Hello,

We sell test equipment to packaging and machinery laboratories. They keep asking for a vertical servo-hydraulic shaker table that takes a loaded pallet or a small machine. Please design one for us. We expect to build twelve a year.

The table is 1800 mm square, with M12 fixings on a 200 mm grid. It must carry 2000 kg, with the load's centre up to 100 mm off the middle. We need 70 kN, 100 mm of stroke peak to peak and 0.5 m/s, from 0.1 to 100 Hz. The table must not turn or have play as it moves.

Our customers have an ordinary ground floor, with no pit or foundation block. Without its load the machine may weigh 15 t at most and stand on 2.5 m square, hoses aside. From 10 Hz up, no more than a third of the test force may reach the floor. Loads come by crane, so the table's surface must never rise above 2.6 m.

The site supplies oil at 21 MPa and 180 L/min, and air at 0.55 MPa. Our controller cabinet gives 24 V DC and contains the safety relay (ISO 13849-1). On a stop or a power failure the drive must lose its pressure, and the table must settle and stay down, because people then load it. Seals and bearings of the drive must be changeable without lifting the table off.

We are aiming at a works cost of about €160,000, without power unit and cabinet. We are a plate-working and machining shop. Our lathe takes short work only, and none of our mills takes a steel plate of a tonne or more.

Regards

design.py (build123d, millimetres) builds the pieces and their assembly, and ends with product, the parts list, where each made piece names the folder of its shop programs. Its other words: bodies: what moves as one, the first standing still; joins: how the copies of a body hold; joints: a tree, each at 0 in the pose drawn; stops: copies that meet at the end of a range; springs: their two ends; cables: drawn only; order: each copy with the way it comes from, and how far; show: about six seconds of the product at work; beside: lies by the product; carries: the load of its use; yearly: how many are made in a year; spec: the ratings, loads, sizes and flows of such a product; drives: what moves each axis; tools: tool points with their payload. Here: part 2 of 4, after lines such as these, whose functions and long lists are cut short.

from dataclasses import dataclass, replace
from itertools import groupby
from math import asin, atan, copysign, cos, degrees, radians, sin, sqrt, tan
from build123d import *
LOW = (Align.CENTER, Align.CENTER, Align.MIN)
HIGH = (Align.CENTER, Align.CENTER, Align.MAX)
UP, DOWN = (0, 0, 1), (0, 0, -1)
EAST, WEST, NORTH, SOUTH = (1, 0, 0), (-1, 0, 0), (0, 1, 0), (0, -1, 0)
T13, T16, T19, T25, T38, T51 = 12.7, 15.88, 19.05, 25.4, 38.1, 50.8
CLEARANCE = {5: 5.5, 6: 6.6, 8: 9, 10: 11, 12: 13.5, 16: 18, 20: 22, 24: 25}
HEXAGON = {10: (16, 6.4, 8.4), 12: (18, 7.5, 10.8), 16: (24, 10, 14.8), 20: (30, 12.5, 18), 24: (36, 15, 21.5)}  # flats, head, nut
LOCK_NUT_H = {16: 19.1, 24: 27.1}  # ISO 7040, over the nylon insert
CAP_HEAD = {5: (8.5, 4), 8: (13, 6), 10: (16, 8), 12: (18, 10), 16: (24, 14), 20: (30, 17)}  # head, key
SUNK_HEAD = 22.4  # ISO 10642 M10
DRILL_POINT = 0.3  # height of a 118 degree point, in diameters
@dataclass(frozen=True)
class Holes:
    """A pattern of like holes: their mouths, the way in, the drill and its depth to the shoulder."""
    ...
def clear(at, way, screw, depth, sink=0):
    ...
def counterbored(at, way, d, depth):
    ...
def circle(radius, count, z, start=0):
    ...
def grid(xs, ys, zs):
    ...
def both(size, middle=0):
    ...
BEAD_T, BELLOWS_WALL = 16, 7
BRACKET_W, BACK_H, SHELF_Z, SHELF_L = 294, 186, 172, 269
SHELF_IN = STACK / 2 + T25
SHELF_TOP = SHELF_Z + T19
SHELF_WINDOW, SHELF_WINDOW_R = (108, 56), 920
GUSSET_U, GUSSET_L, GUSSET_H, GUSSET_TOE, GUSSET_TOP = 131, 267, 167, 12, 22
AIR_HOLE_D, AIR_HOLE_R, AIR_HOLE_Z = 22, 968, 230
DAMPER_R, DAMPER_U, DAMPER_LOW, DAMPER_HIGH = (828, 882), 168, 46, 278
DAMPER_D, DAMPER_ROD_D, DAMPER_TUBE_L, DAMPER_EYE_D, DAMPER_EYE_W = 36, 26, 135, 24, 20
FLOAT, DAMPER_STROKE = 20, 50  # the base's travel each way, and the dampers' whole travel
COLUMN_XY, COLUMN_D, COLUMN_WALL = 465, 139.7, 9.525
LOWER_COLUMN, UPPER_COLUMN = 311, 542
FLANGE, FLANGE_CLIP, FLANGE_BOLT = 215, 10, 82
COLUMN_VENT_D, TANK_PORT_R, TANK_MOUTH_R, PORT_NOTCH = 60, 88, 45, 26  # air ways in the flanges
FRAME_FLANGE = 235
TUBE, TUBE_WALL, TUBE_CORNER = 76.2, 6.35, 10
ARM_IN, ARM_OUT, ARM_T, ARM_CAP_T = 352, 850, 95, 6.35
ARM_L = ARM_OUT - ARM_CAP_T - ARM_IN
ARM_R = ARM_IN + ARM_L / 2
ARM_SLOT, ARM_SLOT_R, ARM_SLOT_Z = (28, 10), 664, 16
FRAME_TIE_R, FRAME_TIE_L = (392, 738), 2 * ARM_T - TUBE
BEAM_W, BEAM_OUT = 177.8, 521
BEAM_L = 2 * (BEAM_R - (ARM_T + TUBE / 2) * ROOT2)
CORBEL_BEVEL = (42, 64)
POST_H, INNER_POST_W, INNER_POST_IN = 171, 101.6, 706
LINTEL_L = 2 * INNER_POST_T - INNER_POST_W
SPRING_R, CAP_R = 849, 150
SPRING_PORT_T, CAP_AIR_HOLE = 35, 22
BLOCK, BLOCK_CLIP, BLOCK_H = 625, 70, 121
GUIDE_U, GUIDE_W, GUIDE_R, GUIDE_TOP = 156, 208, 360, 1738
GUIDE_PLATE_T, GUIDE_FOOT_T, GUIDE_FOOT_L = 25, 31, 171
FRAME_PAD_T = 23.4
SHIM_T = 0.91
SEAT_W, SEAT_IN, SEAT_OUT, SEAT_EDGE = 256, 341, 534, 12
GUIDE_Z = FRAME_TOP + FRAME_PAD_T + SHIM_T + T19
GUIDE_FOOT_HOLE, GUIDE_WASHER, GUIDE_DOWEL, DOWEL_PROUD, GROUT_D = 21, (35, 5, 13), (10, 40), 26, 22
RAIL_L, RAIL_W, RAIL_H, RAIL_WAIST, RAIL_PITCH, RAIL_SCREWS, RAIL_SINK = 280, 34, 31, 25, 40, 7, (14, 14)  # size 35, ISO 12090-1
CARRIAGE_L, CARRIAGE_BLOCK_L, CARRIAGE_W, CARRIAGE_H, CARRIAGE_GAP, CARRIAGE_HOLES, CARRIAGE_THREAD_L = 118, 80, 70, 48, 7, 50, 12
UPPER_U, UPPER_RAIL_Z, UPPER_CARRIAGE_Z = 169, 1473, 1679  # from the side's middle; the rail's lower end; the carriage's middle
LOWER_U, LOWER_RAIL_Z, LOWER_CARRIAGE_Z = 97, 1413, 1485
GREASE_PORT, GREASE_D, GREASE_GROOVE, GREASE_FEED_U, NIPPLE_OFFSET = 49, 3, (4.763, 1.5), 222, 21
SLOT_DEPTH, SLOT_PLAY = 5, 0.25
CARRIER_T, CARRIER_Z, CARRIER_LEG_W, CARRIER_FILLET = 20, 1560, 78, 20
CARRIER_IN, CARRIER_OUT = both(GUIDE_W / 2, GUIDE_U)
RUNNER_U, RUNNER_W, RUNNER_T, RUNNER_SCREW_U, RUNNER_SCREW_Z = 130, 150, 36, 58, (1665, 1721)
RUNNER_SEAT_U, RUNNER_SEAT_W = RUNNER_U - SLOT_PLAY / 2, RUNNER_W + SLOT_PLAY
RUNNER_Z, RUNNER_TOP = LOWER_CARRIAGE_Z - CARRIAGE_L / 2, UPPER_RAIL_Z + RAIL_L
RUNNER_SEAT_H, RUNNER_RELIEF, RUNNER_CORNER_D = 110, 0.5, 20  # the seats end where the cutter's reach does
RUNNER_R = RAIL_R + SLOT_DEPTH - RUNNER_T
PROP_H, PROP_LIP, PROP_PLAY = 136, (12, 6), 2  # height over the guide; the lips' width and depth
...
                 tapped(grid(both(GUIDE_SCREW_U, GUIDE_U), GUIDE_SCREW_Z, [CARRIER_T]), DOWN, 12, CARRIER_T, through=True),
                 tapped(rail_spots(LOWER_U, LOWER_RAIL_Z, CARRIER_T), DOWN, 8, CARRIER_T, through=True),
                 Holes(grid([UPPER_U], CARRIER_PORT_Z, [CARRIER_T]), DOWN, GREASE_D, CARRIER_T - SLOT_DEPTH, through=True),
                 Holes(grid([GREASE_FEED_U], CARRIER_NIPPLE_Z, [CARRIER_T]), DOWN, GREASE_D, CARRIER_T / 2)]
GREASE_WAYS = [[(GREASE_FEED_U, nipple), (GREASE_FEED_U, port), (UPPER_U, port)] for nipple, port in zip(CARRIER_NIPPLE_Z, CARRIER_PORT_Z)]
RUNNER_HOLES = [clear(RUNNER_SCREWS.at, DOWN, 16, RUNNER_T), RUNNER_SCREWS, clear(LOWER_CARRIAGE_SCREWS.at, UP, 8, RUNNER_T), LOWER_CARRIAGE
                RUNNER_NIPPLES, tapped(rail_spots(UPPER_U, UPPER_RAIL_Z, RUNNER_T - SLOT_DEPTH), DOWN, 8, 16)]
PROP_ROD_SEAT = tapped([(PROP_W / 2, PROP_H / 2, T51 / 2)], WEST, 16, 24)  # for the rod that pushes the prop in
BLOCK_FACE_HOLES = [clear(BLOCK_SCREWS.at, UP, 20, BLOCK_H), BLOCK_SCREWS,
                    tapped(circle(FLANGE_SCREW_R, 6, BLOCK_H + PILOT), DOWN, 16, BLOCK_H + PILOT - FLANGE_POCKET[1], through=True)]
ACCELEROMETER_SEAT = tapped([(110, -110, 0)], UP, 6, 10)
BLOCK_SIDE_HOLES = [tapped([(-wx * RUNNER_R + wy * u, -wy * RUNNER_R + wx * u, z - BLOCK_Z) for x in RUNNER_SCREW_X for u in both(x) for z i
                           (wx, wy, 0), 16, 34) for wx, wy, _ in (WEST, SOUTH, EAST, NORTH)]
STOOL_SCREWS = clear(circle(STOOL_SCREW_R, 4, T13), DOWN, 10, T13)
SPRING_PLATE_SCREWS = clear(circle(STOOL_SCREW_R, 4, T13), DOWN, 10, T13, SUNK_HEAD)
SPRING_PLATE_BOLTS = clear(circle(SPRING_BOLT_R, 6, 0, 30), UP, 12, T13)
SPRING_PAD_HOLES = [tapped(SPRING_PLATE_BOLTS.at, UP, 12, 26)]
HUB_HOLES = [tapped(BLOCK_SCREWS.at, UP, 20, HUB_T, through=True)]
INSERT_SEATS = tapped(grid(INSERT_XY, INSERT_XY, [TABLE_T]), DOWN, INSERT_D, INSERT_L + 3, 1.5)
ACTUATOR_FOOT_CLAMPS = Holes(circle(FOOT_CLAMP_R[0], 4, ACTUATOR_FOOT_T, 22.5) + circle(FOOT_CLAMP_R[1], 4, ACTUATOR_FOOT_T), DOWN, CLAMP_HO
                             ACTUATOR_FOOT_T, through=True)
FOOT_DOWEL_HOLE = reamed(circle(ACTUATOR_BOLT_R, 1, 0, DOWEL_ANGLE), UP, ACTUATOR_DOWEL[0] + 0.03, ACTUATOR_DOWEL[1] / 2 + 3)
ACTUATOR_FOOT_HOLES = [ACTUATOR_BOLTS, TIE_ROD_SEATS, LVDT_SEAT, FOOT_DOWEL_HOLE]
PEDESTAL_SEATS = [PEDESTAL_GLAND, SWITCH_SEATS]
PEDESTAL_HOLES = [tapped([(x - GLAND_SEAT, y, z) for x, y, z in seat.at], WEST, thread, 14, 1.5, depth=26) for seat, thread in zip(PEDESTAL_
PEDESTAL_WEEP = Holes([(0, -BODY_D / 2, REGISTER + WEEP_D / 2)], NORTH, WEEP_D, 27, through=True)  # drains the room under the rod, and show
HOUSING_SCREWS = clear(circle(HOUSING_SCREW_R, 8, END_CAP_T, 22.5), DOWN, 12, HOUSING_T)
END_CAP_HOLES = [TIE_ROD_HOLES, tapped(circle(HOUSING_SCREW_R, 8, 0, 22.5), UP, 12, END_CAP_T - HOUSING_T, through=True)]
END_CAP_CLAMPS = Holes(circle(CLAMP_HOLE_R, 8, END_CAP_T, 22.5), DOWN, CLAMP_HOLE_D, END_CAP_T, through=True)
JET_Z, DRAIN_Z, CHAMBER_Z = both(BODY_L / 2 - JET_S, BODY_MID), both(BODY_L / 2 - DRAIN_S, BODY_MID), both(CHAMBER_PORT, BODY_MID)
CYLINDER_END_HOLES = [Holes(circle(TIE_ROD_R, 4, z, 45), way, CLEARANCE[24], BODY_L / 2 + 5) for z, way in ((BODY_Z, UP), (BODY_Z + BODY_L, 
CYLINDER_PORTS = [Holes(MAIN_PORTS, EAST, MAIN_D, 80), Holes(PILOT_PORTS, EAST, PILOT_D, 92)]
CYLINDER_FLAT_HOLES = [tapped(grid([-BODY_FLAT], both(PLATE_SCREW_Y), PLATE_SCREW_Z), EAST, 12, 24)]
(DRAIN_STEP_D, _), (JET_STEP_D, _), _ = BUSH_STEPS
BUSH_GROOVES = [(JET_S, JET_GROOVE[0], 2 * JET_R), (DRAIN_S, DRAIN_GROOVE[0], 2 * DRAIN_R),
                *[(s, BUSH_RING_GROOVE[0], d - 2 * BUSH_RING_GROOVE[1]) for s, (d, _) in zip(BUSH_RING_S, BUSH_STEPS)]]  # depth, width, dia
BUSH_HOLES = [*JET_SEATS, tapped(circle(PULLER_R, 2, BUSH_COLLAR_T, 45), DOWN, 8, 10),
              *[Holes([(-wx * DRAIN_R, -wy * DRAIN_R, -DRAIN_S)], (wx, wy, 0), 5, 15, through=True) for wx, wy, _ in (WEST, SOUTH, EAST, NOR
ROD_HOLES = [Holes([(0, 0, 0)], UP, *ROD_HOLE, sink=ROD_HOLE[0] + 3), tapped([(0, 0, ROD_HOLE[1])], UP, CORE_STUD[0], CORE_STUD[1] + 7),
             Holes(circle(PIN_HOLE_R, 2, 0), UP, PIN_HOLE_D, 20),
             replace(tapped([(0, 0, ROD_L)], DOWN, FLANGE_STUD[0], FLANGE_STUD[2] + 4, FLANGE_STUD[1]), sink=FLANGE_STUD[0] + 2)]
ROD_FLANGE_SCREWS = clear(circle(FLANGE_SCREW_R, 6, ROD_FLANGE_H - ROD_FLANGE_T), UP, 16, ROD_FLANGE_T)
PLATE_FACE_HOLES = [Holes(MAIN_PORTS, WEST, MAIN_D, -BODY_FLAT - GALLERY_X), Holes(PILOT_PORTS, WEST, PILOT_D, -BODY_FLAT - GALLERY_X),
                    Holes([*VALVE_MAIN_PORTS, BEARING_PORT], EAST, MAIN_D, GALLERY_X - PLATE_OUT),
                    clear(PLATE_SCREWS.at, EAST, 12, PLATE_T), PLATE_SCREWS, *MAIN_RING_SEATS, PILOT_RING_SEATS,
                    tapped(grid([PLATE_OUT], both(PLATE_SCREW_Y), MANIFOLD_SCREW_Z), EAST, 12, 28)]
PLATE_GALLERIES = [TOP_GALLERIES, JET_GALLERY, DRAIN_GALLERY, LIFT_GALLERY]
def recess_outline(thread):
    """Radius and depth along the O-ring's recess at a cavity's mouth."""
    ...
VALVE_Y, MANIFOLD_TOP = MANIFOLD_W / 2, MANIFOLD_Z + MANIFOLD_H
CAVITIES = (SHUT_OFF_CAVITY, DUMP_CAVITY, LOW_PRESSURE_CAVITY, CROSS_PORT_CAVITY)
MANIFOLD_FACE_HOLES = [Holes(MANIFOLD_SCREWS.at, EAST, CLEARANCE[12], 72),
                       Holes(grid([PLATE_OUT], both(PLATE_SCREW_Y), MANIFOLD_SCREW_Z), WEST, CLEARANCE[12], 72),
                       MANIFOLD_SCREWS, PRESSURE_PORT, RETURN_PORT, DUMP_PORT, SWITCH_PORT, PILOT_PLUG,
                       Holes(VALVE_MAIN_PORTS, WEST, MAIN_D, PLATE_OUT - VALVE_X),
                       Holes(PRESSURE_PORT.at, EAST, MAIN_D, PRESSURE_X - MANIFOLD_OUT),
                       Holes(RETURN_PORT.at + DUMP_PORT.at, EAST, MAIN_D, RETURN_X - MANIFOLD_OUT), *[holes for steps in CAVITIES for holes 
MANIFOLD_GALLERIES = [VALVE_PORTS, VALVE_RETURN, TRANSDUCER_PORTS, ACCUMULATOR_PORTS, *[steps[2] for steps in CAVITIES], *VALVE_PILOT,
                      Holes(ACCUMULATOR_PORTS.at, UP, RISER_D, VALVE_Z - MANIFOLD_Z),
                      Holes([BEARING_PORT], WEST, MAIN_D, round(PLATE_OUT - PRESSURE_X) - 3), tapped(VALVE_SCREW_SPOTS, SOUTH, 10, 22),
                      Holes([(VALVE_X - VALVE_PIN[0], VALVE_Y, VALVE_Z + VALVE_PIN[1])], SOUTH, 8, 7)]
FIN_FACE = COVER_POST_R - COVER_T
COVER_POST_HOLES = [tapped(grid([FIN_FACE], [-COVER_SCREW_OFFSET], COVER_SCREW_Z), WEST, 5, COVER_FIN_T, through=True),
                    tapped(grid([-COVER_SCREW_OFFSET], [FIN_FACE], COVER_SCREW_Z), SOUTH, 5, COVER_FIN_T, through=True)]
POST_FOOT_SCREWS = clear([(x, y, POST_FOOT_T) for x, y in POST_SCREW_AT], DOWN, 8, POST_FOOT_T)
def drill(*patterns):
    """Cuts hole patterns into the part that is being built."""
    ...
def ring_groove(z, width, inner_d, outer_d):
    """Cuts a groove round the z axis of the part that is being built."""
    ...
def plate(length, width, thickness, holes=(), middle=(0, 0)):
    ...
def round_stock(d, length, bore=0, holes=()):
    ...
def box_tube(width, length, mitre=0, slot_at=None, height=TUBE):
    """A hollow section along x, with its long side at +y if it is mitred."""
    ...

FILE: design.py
def make_bracket_shelf():
    with BuildPart() as shelf:
        with BuildSketch():
            with Locations((SHELF_IN + SHELF_L / 2, 0)):
                Rectangle(SHELF_L, BRACKET_W)
            with Locations((SHELF_WINDOW_R, 0)):
                RectangleRounded(*SHELF_WINDOW, 10, mode=Mode.SUBTRACT)
        extrude(amount=T19)
        drill(SHELF_SCREWS)
    return shelf.part


def make_gusset():
    with BuildPart() as gusset:
        with BuildSketch():
            Polygon((0, 0), (GUSSET_L, 0), (GUSSET_L, GUSSET_TOE), (GUSSET_TOP, GUSSET_H), (0, GUSSET_H), align=None)
            with Locations((AIR_HOLE_R - SHELF_IN, AIR_HOLE_Z - SHELF_TOP)):
                Circle(AIR_HOLE_D / 2, mode=Mode.SUBTRACT)
        extrude(amount=T16)
        drill(*GUSSET_HOLES)
    return gusset.part


def make_air_panel():
    return plate(*PANEL, PANEL_T, [PANEL_BOLTS, REGULATOR_SCREWS], (REGULATOR_U / 2, PANEL[1] / 2))


# ================================================================ columns and frame
def flange(holes=(), vent=False, notch=False):
    with BuildPart() as part:
        with BuildSketch() as outline:
            Rectangle(FLANGE, FLANGE)
            chamfer(outline.vertices(), FLANGE_CLIP)
            if vent:
                Circle(COLUMN_VENT_D / 2, mode=Mode.SUBTRACT)
            if notch:  # room for the air fitting in the flange above
                with Locations((FLANGE / 2, 0)):
                    SlotCenterToCenter(FLANGE - 2 * TANK_PORT_R, PORT_NOTCH, mode=Mode.SUBTRACT)
        extrude(amount=T19)
        drill(FLANGE_BOLTS, *holes)
    return part.part


def make_column_foot():
    return flange(vent=True)


def make_column_head():
    return flange(vent=True, notch=True)


def make_tank_bottom():
    """The upper column is welded airtight at both ends: it is the air reservoir of the spring above it."""
    return flange(TANK_BOTTOM_HOLES)


def make_tank_top():
    return flange(TANK_TOP_HOLES)


def make_lower_column():
    return round_stock(COLUMN_D, LOWER_COLUMN - 2 * T19, COLUMN_D - 2 * COLUMN_WALL)


def make_upper_column():
    return round_stock(COLUMN_D, UPPER_COLUMN - 2 * T19, COLUMN_D - 2 * COLUMN_WALL)


def make_frame_flange():
    return plate(FRAME_FLANGE, FRAME_FLANGE, T19, FRAME_FLANGE_HOLES)


def make_frame_arm():
    return box_tube(TUBE, ARM_L, slot_at=ARM_SLOT_R - ARM_R)


def make_arm_cap():
    return plate(TUBE, TUBE, ARM_CAP_T)


def make_frame_tie():
    return box_tube(TUBE, FRAME_TIE_L, slot_at=0)


def make_frame_beam():
    return box_tube(BEAM_W, BEAM_L, mitre=45)


def make_corbel():
    with BuildPart() as corbel:
        Box(TUBE, TUBE, TUBE, align=LOW)
        run, rise = CORBEL_BEVEL
        for x, y, _ in (EAST, NORTH):
            split(bisect_by=Plane((x * TUBE / 2, y * TUBE / 2, rise), z_dir=(-x * rise, -y * rise, run)), keep=Keep.TOP)
    return corbel.part


def make_outer_post():
    return box_tube(TUBE, POST_H)


def make_inner_post():
    return box_tube(INNER_POST_W, POST_H, height=INNER_POST_W)


def make_lintel():
    return box_tube(TUBE, LINTEL_L)


def make_post_cap():
    with BuildPart() as cap:
        with BuildSketch():
            Circle(CAP_R)
            Rectangle(SPRING_R - INNER_POST_IN, 2 * ARM_T + TUBE, align=(Align.MAX, Align.CENTER))
            with Locations((0, SPRING_PORT_T)):
                Circle(CAP_AIR_HOLE / 2, mode=Mode.SUBTRACT)
        extrude(amount=T19)
        drill(*CAP_HOLES)
    return cap.part


def make_frame_pad():
    return plate(SEAT_OUT - SEAT_IN, SEAT_W, FRAME_PAD_T, FRAME_PAD_HOLES, ((SEAT_IN + SEAT_OUT) / 2, 0))


# ================================================================ guides
def make_guide_shim():
    return plate(SEAT_OUT - SEAT_IN, SEAT_W, SHIM_T, [clear(seat_spots(SHIM_T), DOWN, 8, SHIM_T)], ((SEAT_IN + SEAT_OUT) / 2, 0))


def make_guide_base():
    return plate(SEAT_OUT - SEAT_IN, SEAT_W, T19, GUIDE_BASE_HOLES, ((SEAT_IN + SEAT_OUT) / 2, 0))


def make_guide_plate():
    """Upright and foot are one length of rolled angle."""
    with BuildPart() as guide:
        with BuildSketch(Plane.XZ):
            with Locations((GUIDE_R - GUIDE_PLATE_T, 0)):
                Rectangle(GUIDE_PLATE_T, GUIDE_TOP - GUIDE_Z, align=Align.MIN)
                Rectangle(GUIDE_FOOT_L, GUIDE_FOOT_T, align=Align.MIN)
        extrude(amount=GUIDE_W / 2, both=True)
        drill(GUIDE_FOOT_SCREWS, GUIDE_PLATE_SCREWS, GROUT_HOLES)
    return guide.part


def guide_slots(z, *slots):
    """Cuts upright slots, each for a part's (middle, width), into a face of the part that is being built."""
    for middle, width in slots:
        with Locations((middle - SLOT_PLAY / 2, GUIDE_TOP, z)):
            Box(width + SLOT_PLAY, 3 * RAIL_L, 2 * SLOT_DEPTH, mode=Mode.SUBTRACT)


def mirrored(piece):
    with BuildPart() as part:
        add(piece)
        mirror(about=Plane.YZ, mode=Mode.REPLACE)
    return part.part


def carrier_blank():
    with BuildPart() as blank:
        with BuildSketch() as outline:
            with Locations((CARRIER_IN, GUIDE_TOP)):
                Rectangle(GUIDE_W, GUIDE_TOP - CARRIER_Z, align=(Align.MIN, Align.MAX))
                Rectangle(CARRIER_LEG_W, GUIDE_TOP - LOWER_RAIL_Z, align=(Align.MIN, Align.MAX))
            fillet(outline.vertices().sort_by_distance((CARRIER_IN + CARRIER_LEG_W, CARRIER_Z, 0))[0], CARRIER_FILLET)
        extrude(amount=CARRIER_T)
    return blank.part


def make_carrier():
    """Behind the guide plate: it holds the upper carriage and backs the lower rail. The plate, bedded on it in anaerobic compound,
    closes the grease grooves"""
    groove_w, groove_depth = GREASE_GROOVE
    with BuildPart() as carrier:
        add(carrier_blank())
        guide_slots(0, (UPPER_U, CARRIAGE_W), (LOWER_U, RAIL_W))
        with BuildSketch(Plane.XY.offset(CARRIER_T)):
            for nipple, corner, port in GREASE_WAYS:
                for end in (nipple, port):
                    SlotCenterPoint((Vector(corner) + Vector(end)) / 2, end, groove_w)
        extrude(amount=-groove_depth, mode=Mode.SUBTRACT)
        drill(*CARRIER_HOLES, CARRIER_NIPPLES)
    return carrier.part


def make_left_carrier():
    return mirrored(make_carrier())


def make_runner():
    """Hangs from the guide block: it backs the upper rail and holds the lower carriage"""
    with BuildPart() as runner:
        with Locations((RUNNER_U, RUNNER_Z)):
            Box(RUNNER_W, RUNNER_TOP - RUNNER_Z, RUNNER_T, align=(Align.CENTER, Align.MIN, Align.MIN))
        guide_slots(RUNNER_T, (UPPER_U, RAIL_W), (LOWER_U, CARRIAGE_W))
        drill(*RUNNER_HOLES)
    return runner.part


def make_left_runner():
    return mirrored(make_runner())


def make_service_prop():
    """Drawn lying on its side; y is the height over the guide's top"""
    lip_w, lip_depth = PROP_LIP
    with BuildPart() as prop:
        with BuildSketch():
            with Locations((0, -lip_depth)):
                Rectangle(PROP_W, PROP_H + lip_depth, align=(Align.CENTER, Align.MIN))
                Rectangle(PROP_W - 2 * lip_w, lip_depth, align=(Align.CENTER, Align.MIN), mode=Mode.SUBTRACT)
        extrude(amount=T51)
        drill(PROP_ROD_SEAT)
    return prop.part


def runner_pockets(z, height, relief):
    """Cuts the eight pockets, with run-outs for the cutter, into the block that is being built."""
    width = RUNNER_SEAT_W + 2 * relief
    with BuildSketch(Plane.XY.offset(z)) as pockets:
        with PolarLocations(RUNNER_R - relief, 4), GridLocations(0, 2 * RUNNER_SEAT_U, 1, 2):
            Rectangle(BLOCK / 2, width, align=(Align.MIN, Align.CENTER))
            with Locations((RUNNER_CORNER_D / 2, 0)):
                SlotCenterToCenter(width, RUNNER_CORNER_D, rotation=90)
    extrude(pockets.sketch, height, mode=Mode.SUBTRACT)


def make_guide_block():
    with BuildPart() as block:
        with BuildSketch() as outline:
            Rectangle(BLOCK, BLOCK)
            chamfer(outline.vertices(), BLOCK_CLIP)
        extrude(amount=BLOCK_H)
        with Locations((0, 0, BLOCK_H)):
            Cylinder((HUB_BORE - HUB_PLAY) / 2, PILOT, align=LOW)
        Cylinder(FLANGE_POCKET[0] / 2, FLANGE_POCKET[1] - PILOT, align=LOW, mode=Mode.SUBTRACT)
        Cylinder(ROD_FLANGE_D / 2, FLANGE_POCKET[1], align=LOW, mode=Mode.SUBTRACT)
        rims = block.edges().filter_by(GeomType.CIRCLE).group_by(Axis.Z)
        chamfer(rims[0] + rims[-1], LEAD_IN)
        runner_pockets(0, RUNNER_SEAT_H, 0)
        runner_pockets(RUNNER_SEAT_H, BLOCK_H - RUNNER_SEAT_H, RUNNER_RELIEF)
        drill(*BLOCK_FACE_HOLES, ACCELEROMETER_SEAT, *BLOCK_SIDE_HOLES)
    return block.part


# ================================================================ stools
def make_stool_disc():
    return round_stock(STOOL_D, T13, STOOL_BORE, [STOOL_SCREWS])


def make_stool_leg():
    return round_stock(LEG_D, LEG_H)


def make_spring_plate():
    return round_stock(SPRING_PLATE_D, T13, holes=[SPRING_PLATE_SCREWS, SPRING_PLATE_BOLTS])


# ================================================================ table
def make_table_top():
    with BuildPart() as top:
        with BuildSketch():
            Rectangle(TABLE - 2 * T25, TABLE - 2 * T25)
            Rectangle(2 * (TABLE_DIAGONAL - T25), 2 * (TABLE_DIAGONAL - T25), rotation=45, mode=Mode.INTERSECT)
        extrude(amount=TABLE_T)
        drill(INSERT_SEATS)
    return top.part


def rim(length):
    """A flat bar along x, mitred, with its long side at +y."""
    slant = T25 / 2 * tan(radians(RIM_MITRE))
    with BuildPart() as bar:
        with BuildSketch():
            Polygon((slant - length / 2, -T25 / 2), (length / 2 - slant, -T25 / 2), (length / 2 + slant, T25 / 2), (-slant - length / 2, T25 / 2), align=None)
        extrude(amount=RIM_H / 2, both=True)
    return bar.part


def make_long_rim():
    return rim(LONG_RIM_L)


def make_corner_rim():
    return rim(CORNER_RIM_L)


def make_hub_plate():
    return round_stock(HUB_D, HUB_T, HUB_BORE, HUB_HOLES)


def make_hub_tube():
    return round_stock(HUB_TUBE_D, TABLE_UNDER - HUB_TOP, HUB_TUBE_D - 2 * HUB_TUBE_WALL)


def rib(angle):
    """Reaches from the hub tube over the hub plate to the rim; y is the height over the hub's underside."""
    tip = (TABLE / 2 - T25 - T19 / 2 * sin(radians(angle))) / cos(radians(angle))
    with BuildPart() as part:
        with BuildSketch():
            Polygon((HUB_TUBE_D / 2, HUB_T), (HUB_D / 2, HUB_T), (HUB_D / 2, RIB_ROOT_Z - HUB_Z), (tip, RIB_TIP_Z - HUB_Z),
                    (tip, TABLE_UNDER - HUB_Z), (HUB_TUBE_D / 2, TABLE_UNDER - HUB_Z), align=None)
        extrude(amount=T19)
    return part.part


def make_middle_rib():
    return rib(0)


def make_side_rib():
    return rib(RIB_STEP)


def make_corner_rib():
    return rib(2 * RIB_STEP)


def web_angle(span):
    return span - 2 * degrees(asin(T19 / 2 / (WEB_R - T13)))


def web(span):
    """A rolled piece of the ring web between two ribs. It starts flat at the origin and curves up round an axis along y."""
    with BuildPart() as part:
        with BuildSketch(Plane.YZ):
            Rectangle(TABLE_UNDER - WEB_Z, T13, align=Align.MIN)
        revolve(axis=Axis((0, 0, WEB_R), SOUTH), revolution_arc=web_angle(span))
    return part.part


def make_ring_web():
    return web(RIB_STEP)


def make_corner_web():
    """Behind the spring"""
    return web(2 * RIB_STEP)


def make_spring_pad():
    return round_stock(SPRING_PAD_D, TABLE_UNDER - SPRING_PAD_Z, holes=SPRING_PAD_HOLES)


# ================================================================ actuator
def spigot_lead_in(part, z):
    chamfer(part.edges().filter_by(GeomType.CIRCLE).filter_by_position(Axis.Z, z, z).sort_by(SortBy.RADIUS)
            .filter_by(lambda edge: 2 * edge.radius > PEDESTAL_BORE)[0], LEAD_IN)


def make_actuator_foot():
    with BuildPart() as foot:
        Cylinder(ACTUATOR_FOOT_D / 2, ACTUATOR_FOOT_T, align=LOW)
        ring_groove(ACTUATOR_FOOT_T, 2 * REGISTER, REGISTER_D - REGISTER_PLAY, PEDESTAL_ROOM)
        spigot_lead_in(foot, ACTUATOR_FOOT_T)
        drill(*ACTUATOR_FOOT_HOLES, ACTUATOR_FOOT_CLAMPS)
        with BuildSketch():
            with PolarLocations(ACTUATOR_BOLT_R, 1, DOWEL_ANGLE + 180):
                SlotOverall(*DOWEL_SLOT)
        extrude(amount=FOOT_DOWEL_HOLE.depth, mode=Mode.SUBTRACT)
    return foot.part

def make_pedestal():
    with BuildPart() as pedestal:
        add(round_stock(BODY_D, PEDESTAL_L, PEDESTAL_BORE))
        with Locations((0, 0, 0), (0, 0, PEDESTAL_L)):
            Cylinder(REGISTER_D / 2, 2 * (REGISTER + 1), mode=Mode.SUBTRACT)
        with BuildSketch(Plane.XZ):
            with Locations((0, WINDOW_Z)):
                SlotOverall(*WINDOW, rotation=90)
        extrude(amount=BODY_D, mode=Mode.SUBTRACT)
        drill(*PEDESTAL_SEATS, *PEDESTAL_HOLES, PEDESTAL_WEEP)
    return pedestal.part


def make_end_cap():
    with BuildPart() as cap:
        Cylinder(BODY_D / 2, END_CAP_T, align=LOW)
        Cylinder((BUSH_COLLAR_D + REGISTER_PLAY) / 2, END_CAP_T, align=LOW, mode=Mode.SUBTRACT)
        with Locations((0, 0, END_CAP_T)):
            Cylinder((HOUSING_D + HOUSING_ROOM) / 2, HOUSING_T, align=HIGH, mode=Mode.SUBTRACT)
        chamfer(cap.edges().group_by(Axis.Z)[0].sort_by(SortBy.RADIUS)[0], LEAD_IN)
        ring_groove(END_CAP_T, 2 * REGISTER, REGISTER_D - REGISTER_PLAY, BODY_D + 2)
        spigot_lead_in(cap, END_CAP_T)
        drill(*END_CAP_HOLES, END_CAP_CLAMPS)
    return cap.part


def make_seal_housing():
    """Holds the bush in, and carries rod seal and wiper clear of the rod. It comes off without the cap"""
    bore, spigot, under = HOUSING_BORE / 2, (BUSH_COLLAR_D - FIT) / 2, END_CAP_T - HOUSING_T
    with BuildPart() as housing:
        with BuildSketch(Plane.XZ) as profile:
            Polygon((bore, BUSH_COLLAR_T), (spigot, BUSH_COLLAR_T), (spigot, under), (HOUSING_D / 2, under), (HOUSING_D / 2, END_CAP_T),
                    (WIPER_OPENING / 2, END_CAP_T), (WIPER_OPENING / 2, WIPER_Z), (bore, WIPER_Z), align=None)
            ends = profile.vertices().group_by(Axis.Y)
            chamfer([*ends[0], ends[-1].sort_by(Axis.X)[-1]], LEAD_IN)
        revolve(axis=Axis.Z)
        for z, (width, d) in ((SEAL_Z, SEAL_GROOVE), (WIPER_Z, WIPER_GROOVE)):
            ring_groove(z, width, ROD_D - 2, d)
        drill(HOUSING_SCREWS)
    return housing.part


def bore_outline():
    """Radius and height along the cylinder's bore, from its lower end."""
    rise, run = STEP_LEAD_IN
    lower = [spot for d, s in BUSH_STEPS for spot in ((d / 2 + rise, BODY_Z + s), (d / 2, BODY_Z + s + run))]
    return lower + [(r, 2 * BODY_MID - z) for r, z in reversed(lower)]


def make_cylinder():
    with BuildPart() as cylinder:
        with BuildSketch(Plane.XZ):
            Polygon((BODY_D / 2, BODY_Z), (BODY_D / 2, BODY_Z + BODY_L), *reversed(bore_outline()), align=None)
        revolve(axis=Axis.Z)
        for z in CHAMBER_Z:
            ring_groove(z, PORT_GROOVE[0], ROD_D, PORT_GROOVE[1])
        split(bisect_by=Plane.YZ.offset(-BODY_FLAT), keep=Keep.TOP)
        drill(*CYLINDER_END_HOLES, *CYLINDER_PORTS, *CYLINDER_FLAT_HOLES)
    return cylinder.part


def spigot_lands():
    """Of a bush: diameter, and from what depth to what depth. Each land ends 1 short of the cylinder's next step."""
    ends = [0, *[s - 1 for _, s in BUSH_STEPS[1:]], BUSH_SPIGOT]
    return [(d - GROUND_FIT, start, end) for (d, _), start, end in zip(BUSH_STEPS, ends, ends[1:])]


def make_bearing_bush():
    """Hydrostatic bearing: four jets feed four pockets, and a gallery drains the leakage ahead of the seal. Two tapped holes
    take a puller"""
    inner = (ROD_D + ROD_PLAY) / 2
    spigot = [(d / 2, -s) for d, start, end in reversed(spigot_lands()) for s in (end, start)]
    with BuildPart() as bush:
        with BuildSketch(Plane.XZ) as profile:
            Polygon((inner, -BUSH_SPIGOT), *spigot, (BUSH_COLLAR_D / 2, 0), (BUSH_COLLAR_D / 2, BUSH_COLLAR_T), (inner, BUSH_COLLAR_T), align=None)
            chamfer([end.sort_by(Axis.X)[-1] for end in (profile.vertices().group_by(Axis.Y)[k] for k in (0, -1))], LEAD_IN)
            chamfer(profile.vertices().group_by(Axis.Y)[0].sort_by(Axis.X)[0], PISTON_FILLET)
        revolve(axis=Axis.Z)
        for s, width, d in BUSH_GROOVES:
            ring_groove(-s, width, d, DRAIN_STEP_D + 2)
        ring_groove(-DRAIN_S, GALLERY[0], ROD_D - 2, 2 * (inner + GALLERY[1]))
        ring_groove(BUSH_COLLAR_T, 2 * RING_SEAT, ROD_D - 2, COLLAR_RING_D)
        with Locations((0, 0, -JET_S)), PolarLocations(inner + POCKET_DEPTH - POCKET_D / 2, 4):
            Cylinder(POCKET_D / 2, POCKET_W, mode=Mode.SUBTRACT)
        drill(*BUSH_HOLES)
    return bush.part


def piston_outline():
    """Radius and height along the piston's outside, from the rod's lower end."""
    land, (drop, length), low = (BORE - PISTON_PLAY) / 2, CUSHION_TAPER, PISTON_Z - ROD_Z
    return [(land - drop, low), (land, low + length), (land, low + PISTON_L - length), (land - drop, low + PISTON_L)]


def piston_grooves():
    """Radius and height of the balancing grooves' centres."""
    (width, depth), middle = PISTON_GROOVE, PISTON_Z - ROD_Z + PISTON_L / 2
    return [((BORE + width) / 2 - depth, middle + (k - PISTON_GROOVES // 2) * PISTON_GROOVE_PITCH) for k in range(PISTON_GROOVES)]


def make_piston_rod():
    """Drawn without its chrome. The piston has no seal: balancing grooves centre it. The lower end is hollow, for the
    displacement transducer"""
    r, (rise, run), piston = ROD_D / 2 - CHROME, ROD_LEAD_IN, piston_outline()
    shoulders = [(r, piston[0][1]), (r, piston[-1][1])]
    with BuildPart() as rod:
        with BuildSketch(Plane.XZ) as profile:
            Polygon((0, 0), (r - rise, 0), (r, run), shoulders[0], *piston, shoulders[1], (r, ROD_L - run), (r - rise, ROD_L), (0, ROD_L), align=None)
            fillet([profile.vertices().sort_by_distance(corner)[0] for corner in shoulders], PISTON_FILLET)
            with Locations(*piston_grooves()):
                Circle(PISTON_GROOVE[0] / 2, mode=Mode.SUBTRACT)
        revolve(axis=Axis.Z)
        drill(*ROD_HOLES)
    return rod.part


def make_rod_flange():
    """Screwed into the rod and bolted into the guide block, with a waist between"""
    (stud, pitch, stud_l), (relief_w, relief) = FLANGE_STUD, STUD_RELIEF
    under, sweep_r = ROD_FLANGE_H - ROD_FLANGE_T, (ROD_D - WAIST_D) / 2
    with BuildPart() as part:
        with BuildSketch(Plane.XZ) as profile:
            Polygon((0, -stud_l), (stud / 2 - pitch, -stud_l), (stud / 2, pitch - stud_l), (stud / 2, 0), (ROD_D / 2, 0), (ROD_D / 2, under),
                    ((ROD_FLANGE_D - FIT) / 2, under), ((ROD_FLANGE_D - FIT) / 2, ROD_FLANGE_H), (0, ROD_FLANGE_H), align=None)
            chamfer(profile.vertices().group_by(Axis.Y)[-1].sort_by(Axis.X)[-1], LEAD_IN)
            with Locations((ROD_D / 2, (FLANGE_COLLAR_T + under) / 2)):
                SlotOverall(under - FLANGE_COLLAR_T, 2 * sweep_r, rotation=90, mode=Mode.SUBTRACT)
            with Locations((stud / 2 - relief + relief_w, -relief_w / 2)):
                SlotOverall(2 * relief_w, relief_w, mode=Mode.SUBTRACT)
        revolve(axis=Axis.Z)
        drill(ROD_FLANGE_SCREWS)
    return part.part


def make_port_plate():
    with BuildPart() as part:
        with Locations((PLATE_OUT + PLATE_T / 2, 0, BODY_MID)):
            Box(PLATE_T, PLATE_W, PLATE_L)
        drill(*PLATE_GALLERIES, *PLATE_FACE_HOLES)
    return part.part


def make_manifold():
    with BuildPart() as part:
        with Locations((MANIFOLD_OUT + MANIFOLD_T / 2, 0, MANIFOLD_Z)):
            Box(MANIFOLD_T, MANIFOLD_W, MANIFOLD_H, align=LOW)
        drill(*MANIFOLD_FACE_HOLES, *MANIFOLD_GALLERIES)
        for mouth, *_ in CAVITIES:
            outline = recess_outline(mouth.thread)
            for (wide, start), (narrow, end) in zip(outline, outline[1:]):
                with Locations(Plane(mouth.at[0], z_dir=mouth.way).offset(start)):
                    Cone(wide, narrow, end - start, align=LOW, mode=Mode.SUBTRACT)
    return part.part


def make_board():
    with BuildPart() as board:
        Box(*BOARD, align=LOW)
        with GridLocations(2 * BOARD_HOLE[0], 2 * BOARD_HOLE[1], 2, 2):
            Hole(1.6)
    return board.part


# ================================================================ covers
def cover(windows=()):
    """Its outer face lies on z = 0; a lip along the top edge stiffens it between the posts."""
    lip_w = COVER_W - 2 * (COVER_FIN + 2)
    with BuildPart() as panel:
        with BuildSketch():
            Rectangle(COVER_W, COVER_H - 2 * COVER_T, align=(Align.CENTER, Align.MIN))
            with Locations(*grid(both(COVER_SCREW_U), COVER_SCREW_Z, [0])):
                Circle(CLEARANCE[5] / 2, mode=Mode.SUBTRACT)
            with Locations(*grid(both(LATCH_U), LATCH_Z, [0])):
                Rectangle(LATCH[0] - 4, LATCH[1] - 4, mode=Mode.SUBTRACT)
            for middle, width, height in windows:
                with Locations((middle, 0)):
                    RectangleRounded(width, 2 * height, 30, mode=Mode.SUBTRACT)
        extrude(amount=COVER_T)
        with BuildSketch(Plane.YZ):
            with Locations((COVER_H - 2 * COVER_T, 2 * COVER_T)):
                Circle(2 * COVER_T)
                Circle(COVER_T, mode=Mode.SUBTRACT)
                Rectangle(3 * COVER_T, 3 * COVER_T, align=(Align.MIN, Align.MAX), mode=Mode.INTERSECT)
            with Locations((COVER_H, 2 * COVER_T)):
                Rectangle(COVER_T, COVER_LIP - 2 * COVER_T, align=(Align.MAX, Align.MIN))
        extrude(amount=lip_w / 2, both=True)
    return panel.part


def make_side_cover():
    return cover()


def make_hose_cover():
    return cover(COVER_WINDOWS)


def make_cover_post():
    """A hollow, fluted quarter round with a fin behind each cover."""
    with BuildPart() as post:
        with BuildSketch(Plane.XY.offset(POST_FOOT_T)):
            Circle(COVER_POST_R)
            Rectangle(COVER_POST_R, COVER_POST_R, align=Align.MIN, mode=Mode.INTERSECT)
            with Locations(*[circle(COVER_POST_R, 1, 0, angle)[0] for angle in FLUTE_ANGLES]):
                Circle(FLUTE_D / 2, mode=Mode.SUBTRACT)
            with BuildSketch(mode=Mode.SUBTRACT):
                Circle(COVER_POST_R - COVER_POST_WALL)
                with Locations((COVER_POST_WALL, COVER_POST_WALL)):
                    Rectangle(COVER_POST_R, COVER_POST_R, align=Align.MIN, mode=Mode.INTERSECT)
            with Locations((FIN_FACE, 0)):
                Rectangle(COVER_FIN_T, COVER_FIN, align=Align.MAX)
            with Locations((0, FIN_FACE)):
                Rectangle(COVER_FIN, COVER_FIN_T, align=Align.MAX)
        extrude(amount=COVER_H - POST_FOOT_T)
        drill(*COVER_POST_HOLES)
    return post.part


def make_post_foot():
    with BuildPart() as foot:
        with BuildSketch():
            Circle(COVER_POST_R)
            Rectangle(COVER_POST_R, COVER_POST_R, align=Align.MIN, mode=Mode.INTERSECT)
            Polygon((FIN_FACE, -COVER_FIN), (FIN_FACE, 0), (0, FIN_FACE), (-COVER_FIN, FIN_FACE), (-COVER_FIN, POST_FOOT_CLIP - COVER_FIN),
                    (POST_FOOT_CLIP - COVER_FIN, -COVER_FIN), align=None)
        extrude(amount=POST_FOOT_T)
        drill(POST_FOOT_SCREWS)
    return foot.part


# ================================================================ standard parts and bought units
def prism(flats, height, z=0, mode=Mode.ADD):
    """Adds or cuts a hexagon in the part that is being built."""
    with BuildSketch(Plane.XY.offset(z)) as hexagon:
        RegularPolygon(flats / 2, 6, major_radius=False)
    extrude(hexagon.sketch, height, mode=mode)


def make_bolt(d, length):
    with BuildPart() as bolt:
        prism(*HEXAGON[d][:2])
        Cylinder(d / 2, length, align=HIGH)
    return bolt.part


def make_cap_screw(d, length):
    head, key = CAP_HEAD[d]
    with BuildPart() as screw:
        Cylinder(head / 2, d, align=LOW)
        Cylinder(d / 2, length, align=HIGH)
        prism(key, d, 0.45 * d, Mode.SUBTRACT)
    return screw.part


def make_sunk_screw(length):
    with BuildPart() as screw:
        Cone(5, SUNK_HEAD / 2, SUNK_HEAD / 2 - 5, align=HIGH)
        Cylinder(5, length, align=HIGH)
        prism(6, -4.4, mode=Mode.SUBTRACT)
    return screw.part


def make_tapping_screw(d, length):
    with BuildPart() as screw:
        Cylinder(0.95 * d, 0.83 * d, align=LOW)
        chamfer(screw.edges().sort_by(Axis.Z)[-1], 0.33 * d)
        Cylinder(d / 2, length - 0.8 * d, align=HIGH)
        with Locations((0, 0, -length)):
            Cone(0.1 * d, d / 2, 0.8 * d, align=LOW)
    return screw.part


def make_button_screw():
    with BuildPart() as screw:  # ISO 7380 M5 x 10
        Cylinder(4.75, 2.75, align=LOW)
        chamfer(screw.edges().sort_by(Axis.Z)[-1], 2.3)
        Cylinder(2.5, 10, align=HIGH)
        prism(3, 2, 1, Mode.SUBTRACT)
    return screw.part


def make_nut(d):
    with BuildPart() as nut:
        prism(HEXAGON[d][0], HEXAGON[d][2])
        Hole(d / 2)
    return nut.part


def make_lock_nut(d):
    flats, _, height = HEXAGON[d]
    with BuildPart() as nut:  # ISO 7040
        prism(flats, height)
        with Locations((0, 0, height)):
            Cone(0.47 * flats, 0.4 * flats, LOCK_NUT_H[d] - height, align=LOW)
        Hole(d / 2)
    return nut.part


def make_gland_nut(d, flats, height):
    with BuildPart() as nut:
        prism(flats, height)
        Hole(d / 2)
    return nut.part


def make_panel_screw():
    with BuildPart() as screw:
        Cylinder(7, 1.5, align=LOW)
        Cylinder(4.25, 11, align=LOW)
        chamfer(screw.edges().sort_by(Axis.Z)[-1], 0.8)
        Cylinder(2.5, 10, align=HIGH)
        prism(4, -3, 11, Mode.SUBTRACT)
    return screw.part


def make_dowel(d, length):
    with BuildPart() as dowel:
        Cylinder(d / 2, length, align=LOW)
        chamfer(dowel.edges().filter_by(GeomType.CIRCLE), d / 10)
    return dowel.part


def rail_bar(length, play=0):
    """The rail's section along x, grown by some play."""
    w, n, h = RAIL_W / 2 + play, RAIL_WAIST / 2 + play, RAIL_H
    flank = [(w, -play), (w, 0.45 * h), (n, 0.58 * h), (n, 0.68 * h), (w, 0.8 * h), (w, 0.95 * h + play), (w - 0.05 * h, h + play)]
    with BuildPart() as bar:
        with BuildSketch(Plane.YZ):
            Polygon(*flank, *[(-y, z) for y, z in reversed(flank)], align=None)
        extrude(amount=length / 2, both=True)
    return bar.part


def make_rail():
    with BuildPart() as rail:
        add(rail_bar(RAIL_L))
        drill(RAIL_SCREW_SEATS, clear(RAIL_SCREW_SEATS.at, DOWN, 8, RAIL_H))
    return rail.part


CARRIAGE_SEATS = counterbored([(y, x, z) for x, y, z in carriage_spots(0, 0, CARRIAGE_H)], DOWN, 8, CARRIAGE_THREAD_L)


def make_carriage():
    """A steel block between two end caps, each with its sealed top port; the rail's underside is z = 0."""
    ports = counterbored(grid(both(GREASE_PORT), [0], [CARRIAGE_H]), DOWN, GREASE_D, 8)
    with BuildPart() as carriage:
        with Locations((0, 0, CARRIAGE_GAP)):
            Box(CARRIAGE_BLOCK_L, CARRIAGE_W, CARRIAGE_H - CARRIAGE_GAP, align=LOW)
            chamfer(carriage.edges().filter_by(Axis.X).group_by(Axis.Z)[-1], 0.9)
            Box(CARRIAGE_L, CARRIAGE_W - 2, CARRIAGE_H - CARRIAGE_GAP - 2, align=LOW)
        with Locations(*ports.at):
            Cylinder(6, 2, align=HIGH)
        add(rail_bar(CARRIAGE_L, 0.15), mode=Mode.SUBTRACT)
        drill(CARRIAGE_SEATS, ports)
    return carriage.part


def make_grease_nipple():
    with BuildPart() as nipple:  # DIN 71412 A, M6
        Cylinder(3, 5.5, align=HIGH)
        chamfer(nipple.edges().group_by(Axis.Z)[0], 0.6)
        with BuildSketch():
            RegularPolygon(3.5, 6, major_radius=False, rotation=30)
        extrude(amount=3)
        with BuildSketch(Plane.XZ):
            Polygon((0, 3), (3, 3), (2.45, 4.4), (2.45, 5.8), (3.25, 6.8), (3.25, 7.9), (1.6, 10.5), (0, 10.5), align=None)
        revolve(axis=Axis.Z)
        with Locations((0, 0, 10.5)):
            Cylinder(1, 1, mode=Mode.SUBTRACT)
        with Locations((0, 0, 9.6)):
            Sphere(0.9)
        with Locations((0, 0, 3)):
            Cylinder(1.25, 8.5, align=HIGH, mode=Mode.SUBTRACT)
    return nipple.part


def make_dowel_grout():
    """What is poured round a guide's dowel."""
    with BuildPart() as grout:
        Cylinder(GROUT_D / 2, GUIDE_FOOT_T, align=HIGH)
        with Locations((0, 0, DOWEL_PROUD - GUIDE_FOOT_T)):
            Cylinder(GUIDE_DOWEL[0] / 2, DOWEL_PROUD, align=HIGH, mode=Mode.SUBTRACT)
    return grout.part


def make_stud(d, length):
    with BuildPart() as stud:
        Cylinder(d / 2, length, align=HIGH)
        chamfer(stud.edges().sort_by(Axis.Z)[0], 0.6)
    return stud.part


def make_o_ring(bore, cord):
    with BuildPart() as ring:
        Torus((bore + cord) / 2, cord / 2)
    return ring.part


def make_rod_seal():
    """A U-cup that fills its groove, with its lip drawn into the rod."""
    width, d = SEAL_GROOVE
    lip, heel, half = ROD_D / 2 - 0.4, ROD_D / 2 + 0.3, width / 2 - 0.5
    with BuildPart() as ring:
        with BuildSketch(Plane.XZ):
            Polygon((lip, -half), (lip + 1.5, -half), ((lip + d / 2) / 2, 0), (d / 2 - 1.1, -half), (d / 2 + 0.3, -half), (d / 2 - 0.2, half), (heel, half),
                    align=None)
        revolve(axis=Axis.Z)
    return ring.part


def make_wiper():
    """Its body fills its groove; its lip reaches out through the housing's opening, and is drawn into the rod."""
    width, d = WIPER_GROOVE
    lip, heel, half = ROD_D / 2 - 0.4, ROD_D / 2 + 0.6, width / 2
    with BuildPart() as ring:
        with BuildSketch(Plane.XZ):
            Polygon((heel, -half), (d / 2 + 0.3, -half), (d / 2 + 0.3, half - 0.2), (WIPER_OPENING / 2 - 0.3, half - 0.2), (WIPER_OPENING / 2 - 0.8, half + 2),
                    (lip + 0.8, WIPER_H - half), (lip, WIPER_H - half), (heel, half - 1), align=None)
        revolve(axis=Axis.Z)
    return ring.part


def make_lifting_eye():
    with BuildPart() as eye:  # DIN 580 M20
        Cylinder(10, 30, align=HIGH)
        Cylinder(20, 6, align=LOW)
        with Locations((0, 0, 6)):
            Cone(19.6, 4.5, 8, align=LOW)
        with Locations(Location((0, 0, 35), (90, 0, 0))):
            Torus(28, 8)
    return eye.part


def make_plug(thread, length, collar, height, key):
    with BuildPart() as plug:  # DIN 908
        Cylinder(thread / 2, length, align=HIGH)
        Cylinder(collar / 2, height, align=LOW)
        prism(key, -0.75 * key, height, Mode.SUBTRACT)
    return plug.part


def make_fitting(thread, length, flats, height, body_d, body_h, bore=0):
    """A screw-in part with a hexagon and a round body: hose end, tube fitting, gland, filter or sensor."""
    with BuildPart() as fitting:
        Cylinder(body_d / 2, height + body_h, align=LOW)
        chamfer(fitting.edges().sort_by(Axis.Z)[-1], body_d / 12)
        prism(flats, height)
        Cylinder(thread / 2, length, align=HIGH)
        if bore:
            Hole(bore / 2)
    return fitting.part


AIR_FITTING_H, ELBOW_H, ELBOW_L, TEE_H, TEE_HALF = 26, 20, 24, 48, 30
SENSOR_H, STUB_H, PLUG_H = 60, 10, 45


def make_air_fitting():
    return make_fitting(10, 5, 16, 10, 15, AIR_FITTING_H - 10, 7)


def make_air_elbow():
    """It swivels on its stud; its mouth is at +x."""
    with BuildPart() as elbow:
        Cylinder(5, 5, align=HIGH)
        prism(16, 10)
        Cylinder(6, ELBOW_H, align=LOW)
        with Locations(Plane((-7, 0, ELBOW_H), z_dir=EAST)):
            Cylinder(7.5, ELBOW_L + 7, align=LOW)
        drill(Holes([(ELBOW_L, 0, ELBOW_H)], WEST, 10, ELBOW_L + 4, flat=True), Holes([(0, 0, -5)], UP, 7, ELBOW_H + 5, flat=True))
    return elbow.part


def make_tube_tee():
    with BuildPart() as tee:
        with BuildSketch():
            Rectangle(2 * TEE_HALF, TUBE_TEE_D)
            Rectangle(TUBE_TEE_D, TEE_HALF, align=(Align.CENTER, Align.MIN))
        extrude(amount=TUBE_TEE_D / 2, both=True)
        drill(Holes([(-TEE_HALF, 0, 0)], EAST, 10, 2 * TEE_HALF, through=True), Holes([(0, TEE_HALF, 0)], SOUTH, 10, 18, flat=True),
              Holes([(0, TEE_HALF, 0)], SOUTH, 7, TEE_HALF, flat=True))
    return tee.part


def air_body(tube_d, outlets):
    """Adds an air unit's body, its back on z = 0, its inlet at +x and its outlets at -x, to the part that is being built."""
    with BuildSketch(Plane.XZ) as section:
        Rectangle(REGULATOR, REGULATOR, align=(Align.CENTER, Align.MIN))
        chamfer(section.vertices().group_by(Axis.Y)[-1], 6)
    extrude(section.sketch, REGULATOR / 2, both=True)
    for x, y, z in (AIR_INLET, *outlets):
        with Locations(Plane((x, y, z), z_dir=(x, 0, 0))):
            Cylinder(9.5, abs(x) - REGULATOR / 2, align=HIGH)
            Cylinder(tube_d / 2, 18, align=HIGH, mode=Mode.SUBTRACT)
    with GridLocations(2 * REGULATOR_SCREW_U, 0, 2, 1):
        Cylinder(2.5, 12, align=LOW, mode=Mode.SUBTRACT)


def make_regulator(tube_d, outlets):
    """Knob on top, gauge in front."""
    with BuildPart() as regulator:
        air_body(tube_d, outlets)
        with Locations((0, 0, REGULATOR / 2)):
            with Locations(Rot(-90, 0, 0)):
                Cylinder(18, REGULATOR / 2 + 45, align=LOW)
            Cylinder(7, REGULATOR / 2 + 10, align=LOW)
            with Locations((0, 0, REGULATOR / 2 + 10)):
                Cylinder(21, 20, align=LOW)
    return regulator.part


def make_exhaust_valve():
    """Coil and socket on top, pressure switch in front, silencer below."""
    with BuildPart() as valve:
        air_body(SPRING_TUBE_D, AIR_OUTLETS)
        with Locations(Plane(EXHAUST_SOCKET, EAST, SOUTH)):
            Box(30, 30, EXHAUST_SOCKET[1], align=LOW)
            Cylinder(9, EXHAUST_SOCKET[1] + REGULATOR / 2 + 30, align=LOW)
        with Locations((0, 0, REGULATOR)):
            Cylinder(12, 25, align=LOW)
        plug_stub(Plane(EXHAUST_SOCKET, z_dir=NORTH))
    return valve.part


def make_isolator_tee():
    with BuildPart() as tee:
        Cylinder(7, 10, align=HIGH)
        prism(19, 24)
        Cylinder(8, TEE_H, align=LOW)
        with Locations(Location((0, 0, TEE_H), (90, 0, 0))):
            Cylinder(10.5, 2 * TEE_HALF)
            Cylinder(6, 2 * TEE_HALF, mode=Mode.SUBTRACT)
        with Locations((0, 0, TEE_H)):
            Cylinder(4, 2 * TEE_H, align=HIGH, mode=Mode.SUBTRACT)
    return tee.part


def plug_stub(plane):
    """Adds an M12 x 1 socket, IEC 61076-2-101, to the part that is being built."""
    with Locations(plane):
        Cylinder(6, STUB_H, align=LOW)


def make_sensor(thread, length, flats):
    with BuildPart() as sensor:
        add(make_fitting(thread, length, flats, 10, flats, SENSOR_H - 10))
        plug_stub(Plane.XY.offset(SENSOR_H))
    return sensor.part


def make_rod_switch():
    with BuildPart() as switch:
        add(make_sensor(14, 11, 19))
        Cylinder(PROBE_D / 2, PROBE_L, align=HIGH)
    return switch.part


def make_lead_plug():
    with BuildPart() as plug:
        Cylinder(7.5, 14, align=LOW)
        Cone(7, 4.5, PLUG_H, align=LOW)
        Cylinder(6, STUB_H + 1, align=LOW, mode=Mode.SUBTRACT)
    return plug.part


def make_bead_plate(d, screws, port=None):
    """The end plate of an air spring, with its outer face on z = 0."""
    with BuildPart() as part:
        Cylinder(d / 2, BEAD_T, align=LOW)
        fillet(part.edges().filter_by(GeomType.CIRCLE), 3)
        with Locations(*screws):
            Cylinder(5, BEAD_T - 2, align=LOW, mode=Mode.SUBTRACT)
        if port:
            with Locations(port[0]):
                Hole(port[1] / 2)
    return part.part


def make_bellows(outer_d, waist_d, height, convolutions):
    pitch, bulge = height / convolutions, (outer_d - waist_d) / 2
    fold = bulge + pitch ** 2 / 4 / bulge  # diameter of the arc from waist to waist
    with BuildPart() as bellows:
        with BuildSketch(Plane.XZ):
            with Locations(*[(0, (k + 0.5) * pitch) for k in range(convolutions)]):
                SlotOverall(outer_d, fold)
                SlotOverall(outer_d - 2 * BELLOWS_WALL, fold - 2 * BELLOWS_WALL, mode=Mode.SUBTRACT)
            with Locations((waist_d / 2 - 2 * BELLOWS_WALL, 0)):
                Rectangle(outer_d, height, align=Align.MIN, mode=Mode.INTERSECT)
        revolve(axis=Axis.Z)
    return bellows.part


DAMPER_L = DAMPER_HIGH - DAMPER_LOW
DAMPER_PISTON_Z, DAMPER_PISTON_H, DAMPER_PISTON_D = DAMPER_L - DAMPER_TUBE_L + 40, 12, 30


def damper_eye(z, width):
    with Locations(Location((0, 0, z), (90, 0, 0))):
        Cylinder(DAMPER_EYE_D / 2, width)
        Cylinder(5.25, width, mode=Mode.SUBTRACT)


def make_damper_tube():
    """Fully drawn out, it stops the base's rise; the origin is the lower eye's centre."""
    with BuildPart() as tube:
        with Locations((0, 0, DAMPER_L - 15)):
            Cylinder(DAMPER_D / 2, DAMPER_TUBE_L - 15, align=HIGH)
            Cylinder(9, 9, align=LOW)
        damper_eye(DAMPER_L, 2 * (DAMPER_U - GUSSET_U) - T16)
        with Locations((0, 0, DAMPER_PISTON_Z - DAMPER_PISTON_H / 2 - FLOAT)):
            Cylinder(DAMPER_PISTON_D / 2 + 0.1, DAMPER_PISTON_H + DAMPER_STROKE, align=LOW, mode=Mode.SUBTRACT)
            Cylinder(DAMPER_ROD_D / 2 + 0.1, DAMPER_L, align=HIGH, mode=Mode.SUBTRACT)
    return tube.part


def make_damper_rod():
    with BuildPart() as rod:
        with Locations((0, 0, DAMPER_PISTON_Z)):
            Cylinder(DAMPER_PISTON_D / 2, DAMPER_PISTON_H)
            Cylinder(DAMPER_ROD_D / 2, DAMPER_PISTON_Z - 20, align=HIGH)
            Cylinder(8, DAMPER_PISTON_Z - 7, align=HIGH)
        damper_eye(0, DAMPER_EYE_W)
    return rod.part


def make_insert():
    with BuildPart() as insert:
        Cylinder(INSERT_D / 2, INSERT_L, align=HIGH)
        Hole(6)
    return insert.part


def make_jet():
    with BuildPart() as jet:
        Cylinder(3, 8, align=HIGH)
        Hole(JET_BORE / 2)
        prism(3, -3, mode=Mode.SUBTRACT)
    return jet.part


LVDT_SOCKET = (18, 0, GLAND_Z - REGISTER)


def make_lvdt():
    with BuildPart() as lvdt:
        Cylinder(9, 15, align=HIGH)
        prism(36, 20)
        Cylinder(LVDT_SOCKET[0], 50, align=LOW)
        with Locations(Plane(LVDT_SOCKET, z_dir=EAST)):
            Cylinder(7, 4, align=HIGH)
        plug_stub(Plane(LVDT_SOCKET, z_dir=EAST))
        Cylinder(LVDT_D / 2, LVDT_L, align=LOW)
        drill(Holes([(0, 0, LVDT_L)], DOWN, LVDT_BORE, LVDT_L - 10, flat=True, sink=LVDT_D - 3))
    return lvdt.part


def make_lvdt_core():
    """The origin is the root of its stud. A spanner reaches its flats with the table at the top."""
    (collar, collar_l), (stud, stud_l) = CORE_COLLAR, CORE_STUD
    with BuildPart() as core:
        Cylinder(collar / 2, collar_l, align=HIGH)
        chamfer(core.edges().sort_by(Axis.Z)[-1], DRILL_POINT * (collar - stud), (collar - stud) / 2, reference=core.faces().filter_by(GeomType.CYLINDER)[0])
        Cylinder(stud / 2, stud_l, align=LOW)
        Cylinder(CORE_D / 2, CORE_L, align=HIGH)
        chamfer(core.edges().sort_by(Axis.Z)[0], 1.5)
        with Locations((0, 0, -ROD_HOLE[1] - 25)), GridLocations(2 * (CORE_D - 0.5), 0, 2, 1):
            Box(CORE_D, CORE_D, 12, mode=Mode.SUBTRACT)
    return core.part

def cartridge(sizes, flats):
    """Adds the hexagon of a cartridge valve, and what of it stands in the cavity, to the part that is being built."""
    thread, step, seat, depth = sizes
    prism(flats, 14)
    Cylinder((thread - NECK_UNDER) / 2, NECK_L, align=HIGH)
    with Locations((0, 0, -NECK_L)):
        Cylinder(thread / 2, CARTRIDGE_STUD_L - NECK_L, align=HIGH)
    Cylinder(seat / 2 - 2, step + 2, align=HIGH)
    with Locations((0, 0, -step - 2)):
        Cylinder((seat - GROUND_FIT) / 2, depth - step - 3, align=HIGH)


def make_solenoid_valve(is_open):
    """Drawn as when its coil is live; its socket is at +x."""
    with BuildPart() as valve:
        cartridge(SOLENOID_CAVITY, 41)
        Cylinder(12, COIL_Z + COIL_L / 2 + 10, align=LOW)
        with Locations((0, 0, COIL_Z)):
            Cylinder(COIL_D / 2, COIL_L)
            Box(COIL_D / 2, 22, 22, align=(Align.MIN, Align.CENTER, Align.CENTER))
        plug_stub(Plane((COIL_D / 2, 0, COIL_Z), z_dir=EAST))
        if is_open:
            with Locations((0, 0, HOSE_Y - VALVE_Y)):
                Cylinder(8, SOLENOID_CAVITY[3], align=HIGH, mode=Mode.SUBTRACT)
                with Locations(Rot(90, 0, 0), Rot(0, 90, 0)):
                    Cylinder(7, COIL_D, mode=Mode.SUBTRACT)
    return valve.part


def make_relief_valve():
    with BuildPart() as valve:
        cartridge(RELIEF_CAVITY, 32)
        Cylinder(13, 36, align=LOW)
        prism(19, 12, 36)
    return valve.part


def make_accumulator():
    with BuildPart() as accumulator:
        with Locations((0, 0, ACCUMULATOR_DROP)):
            Cylinder(ACCUMULATOR_D / 2, ACCUMULATOR_D + 15)
        fillet(accumulator.edges().filter_by(GeomType.CIRCLE), 0.38 * ACCUMULATOR_D)
        Cylinder(17, ACCUMULATOR_DROP + ACCUMULATOR_D / 2 + 25, align=LOW)
        prism(41, 18)
        Cylinder(13.5, 16, align=HIGH)
        Cylinder(7, 60, mode=Mode.SUBTRACT)
    return accumulator.part


def make_filter():
    with BuildPart() as part:
        Cylinder(13.5, 16, align=HIGH)
        Cylinder(FILTER_D / 2, FILTER_L - 25, align=LOW)
        prism(50, 25, FILTER_L - 25)
        Hole(8)
        with Locations((0, 0, FILTER_L)):
            Cylinder(13.5, 19, align=HIGH, mode=Mode.SUBTRACT)
    return part.part


def make_servo_valve():
    """Its port face lies on z = 0: main stage, pilot stage and the housing of its electronics."""
    length, height, width = VALVE_BODY
    with BuildPart() as valve:
        Box(length, width, height, align=LOW)
        with Locations((0, 0, height / 2)):
            Box(50, width + 50, 50)
        with Locations((0, 0, height)):
            Box(64, width + 20, 55, align=LOW)
        fillet(valve.edges().group_by(Axis.Z)[-1], 6)
        plug_stub(Plane(VALVE_SOCKET, z_dir=SOUTH))
        with GridLocations(*VALVE_BOLTS, 2, 2):
            Hole(CLEARANCE[10] / 2)
        with Locations(VALVE_PIN):
            Cylinder(3, 5, align=HIGH)
        with PolarLocations(VALVE_PORT_R, 4):
            Cylinder(MAIN_D / 2, 25, align=LOW, mode=Mode.SUBTRACT)
            Cylinder(MAIN_D / 2 + 3, RING_SEAT, align=LOW, mode=Mode.SUBTRACT)
        with Locations(VALVE_X_PORT):
            Cylinder(PILOT_D / 2, 15, align=LOW, mode=Mode.SUBTRACT)
            Cylinder(PILOT_D / 2 + 3, RING_SEAT, align=LOW, mode=Mode.SUBTRACT)
    return valve.part


def box_shell(height, floor_z):
    """Walls and corner posts of the junction box, closed by a floor at floor_z."""
    with BuildSketch() as wall:
        RectangleRounded(*BOX[:2], 6)
        RectangleRounded(BOX[0] - 2 * BOX_WALL, BOX[1] - 2 * BOX_WALL, 3, mode=Mode.SUBTRACT)
        with GridLocations(2 * BOX_POST[0], 2 * BOX_POST[1], 2, 2):
            Rectangle(13, 13)
    extrude(wall.sketch, height)
    with Locations((0, 0, floor_z)):
        Box(BOX[0] - BOX_WALL * 2, BOX[1] - BOX_WALL * 2, BOX_WALL, align=LOW)


BOX_GLANDS = Holes([(x, BOX[1] / 2, BOX_GLAND_Z + GLAND_STAGGER * (-1) ** k) for k, x in enumerate(BOX_GLAND_X)], SOUTH, 12.3, BOX_WALL, through=True)
BOX_MAIN_GLAND = Holes([(-BOX[0] / 2, MAIN_GLAND_Y, BOX_GLAND_Z)], EAST, 20.3, BOX_WALL, through=True)
BOX_SCREWS = clear(grid(both(BOX_SCREW_X), [0], [BOX_WALL]), DOWN, 5, BOX_WALL)
BOARD_SCREWS = Holes(grid(both(BOARD_HOLE[0]), both(BOARD_HOLE[1]), [BOARD_Z]), DOWN, 2.3, 9, flat=True)
LID_SCREWS = counterbored(grid(both(BOX_POST[0]), both(BOX_POST[1]), [LID_H]), DOWN, 8.5, LID_H - 8)


def make_box():
    with BuildPart() as box:
        box_shell(BOX[2], 0)
        with GridLocations(2 * BOARD_HOLE[0], 2 * BOARD_HOLE[1], 2, 2):
            Cylinder(3.5, BOARD_Z, align=LOW)
        drill(BOX_GLANDS, BOX_MAIN_GLAND, BOX_SCREWS, BOARD_SCREWS, Holes([(x, y, BOX[2]) for x, y, _ in LID_SCREWS.at], DOWN, 3.1, 14, flat=True))
    return box.part
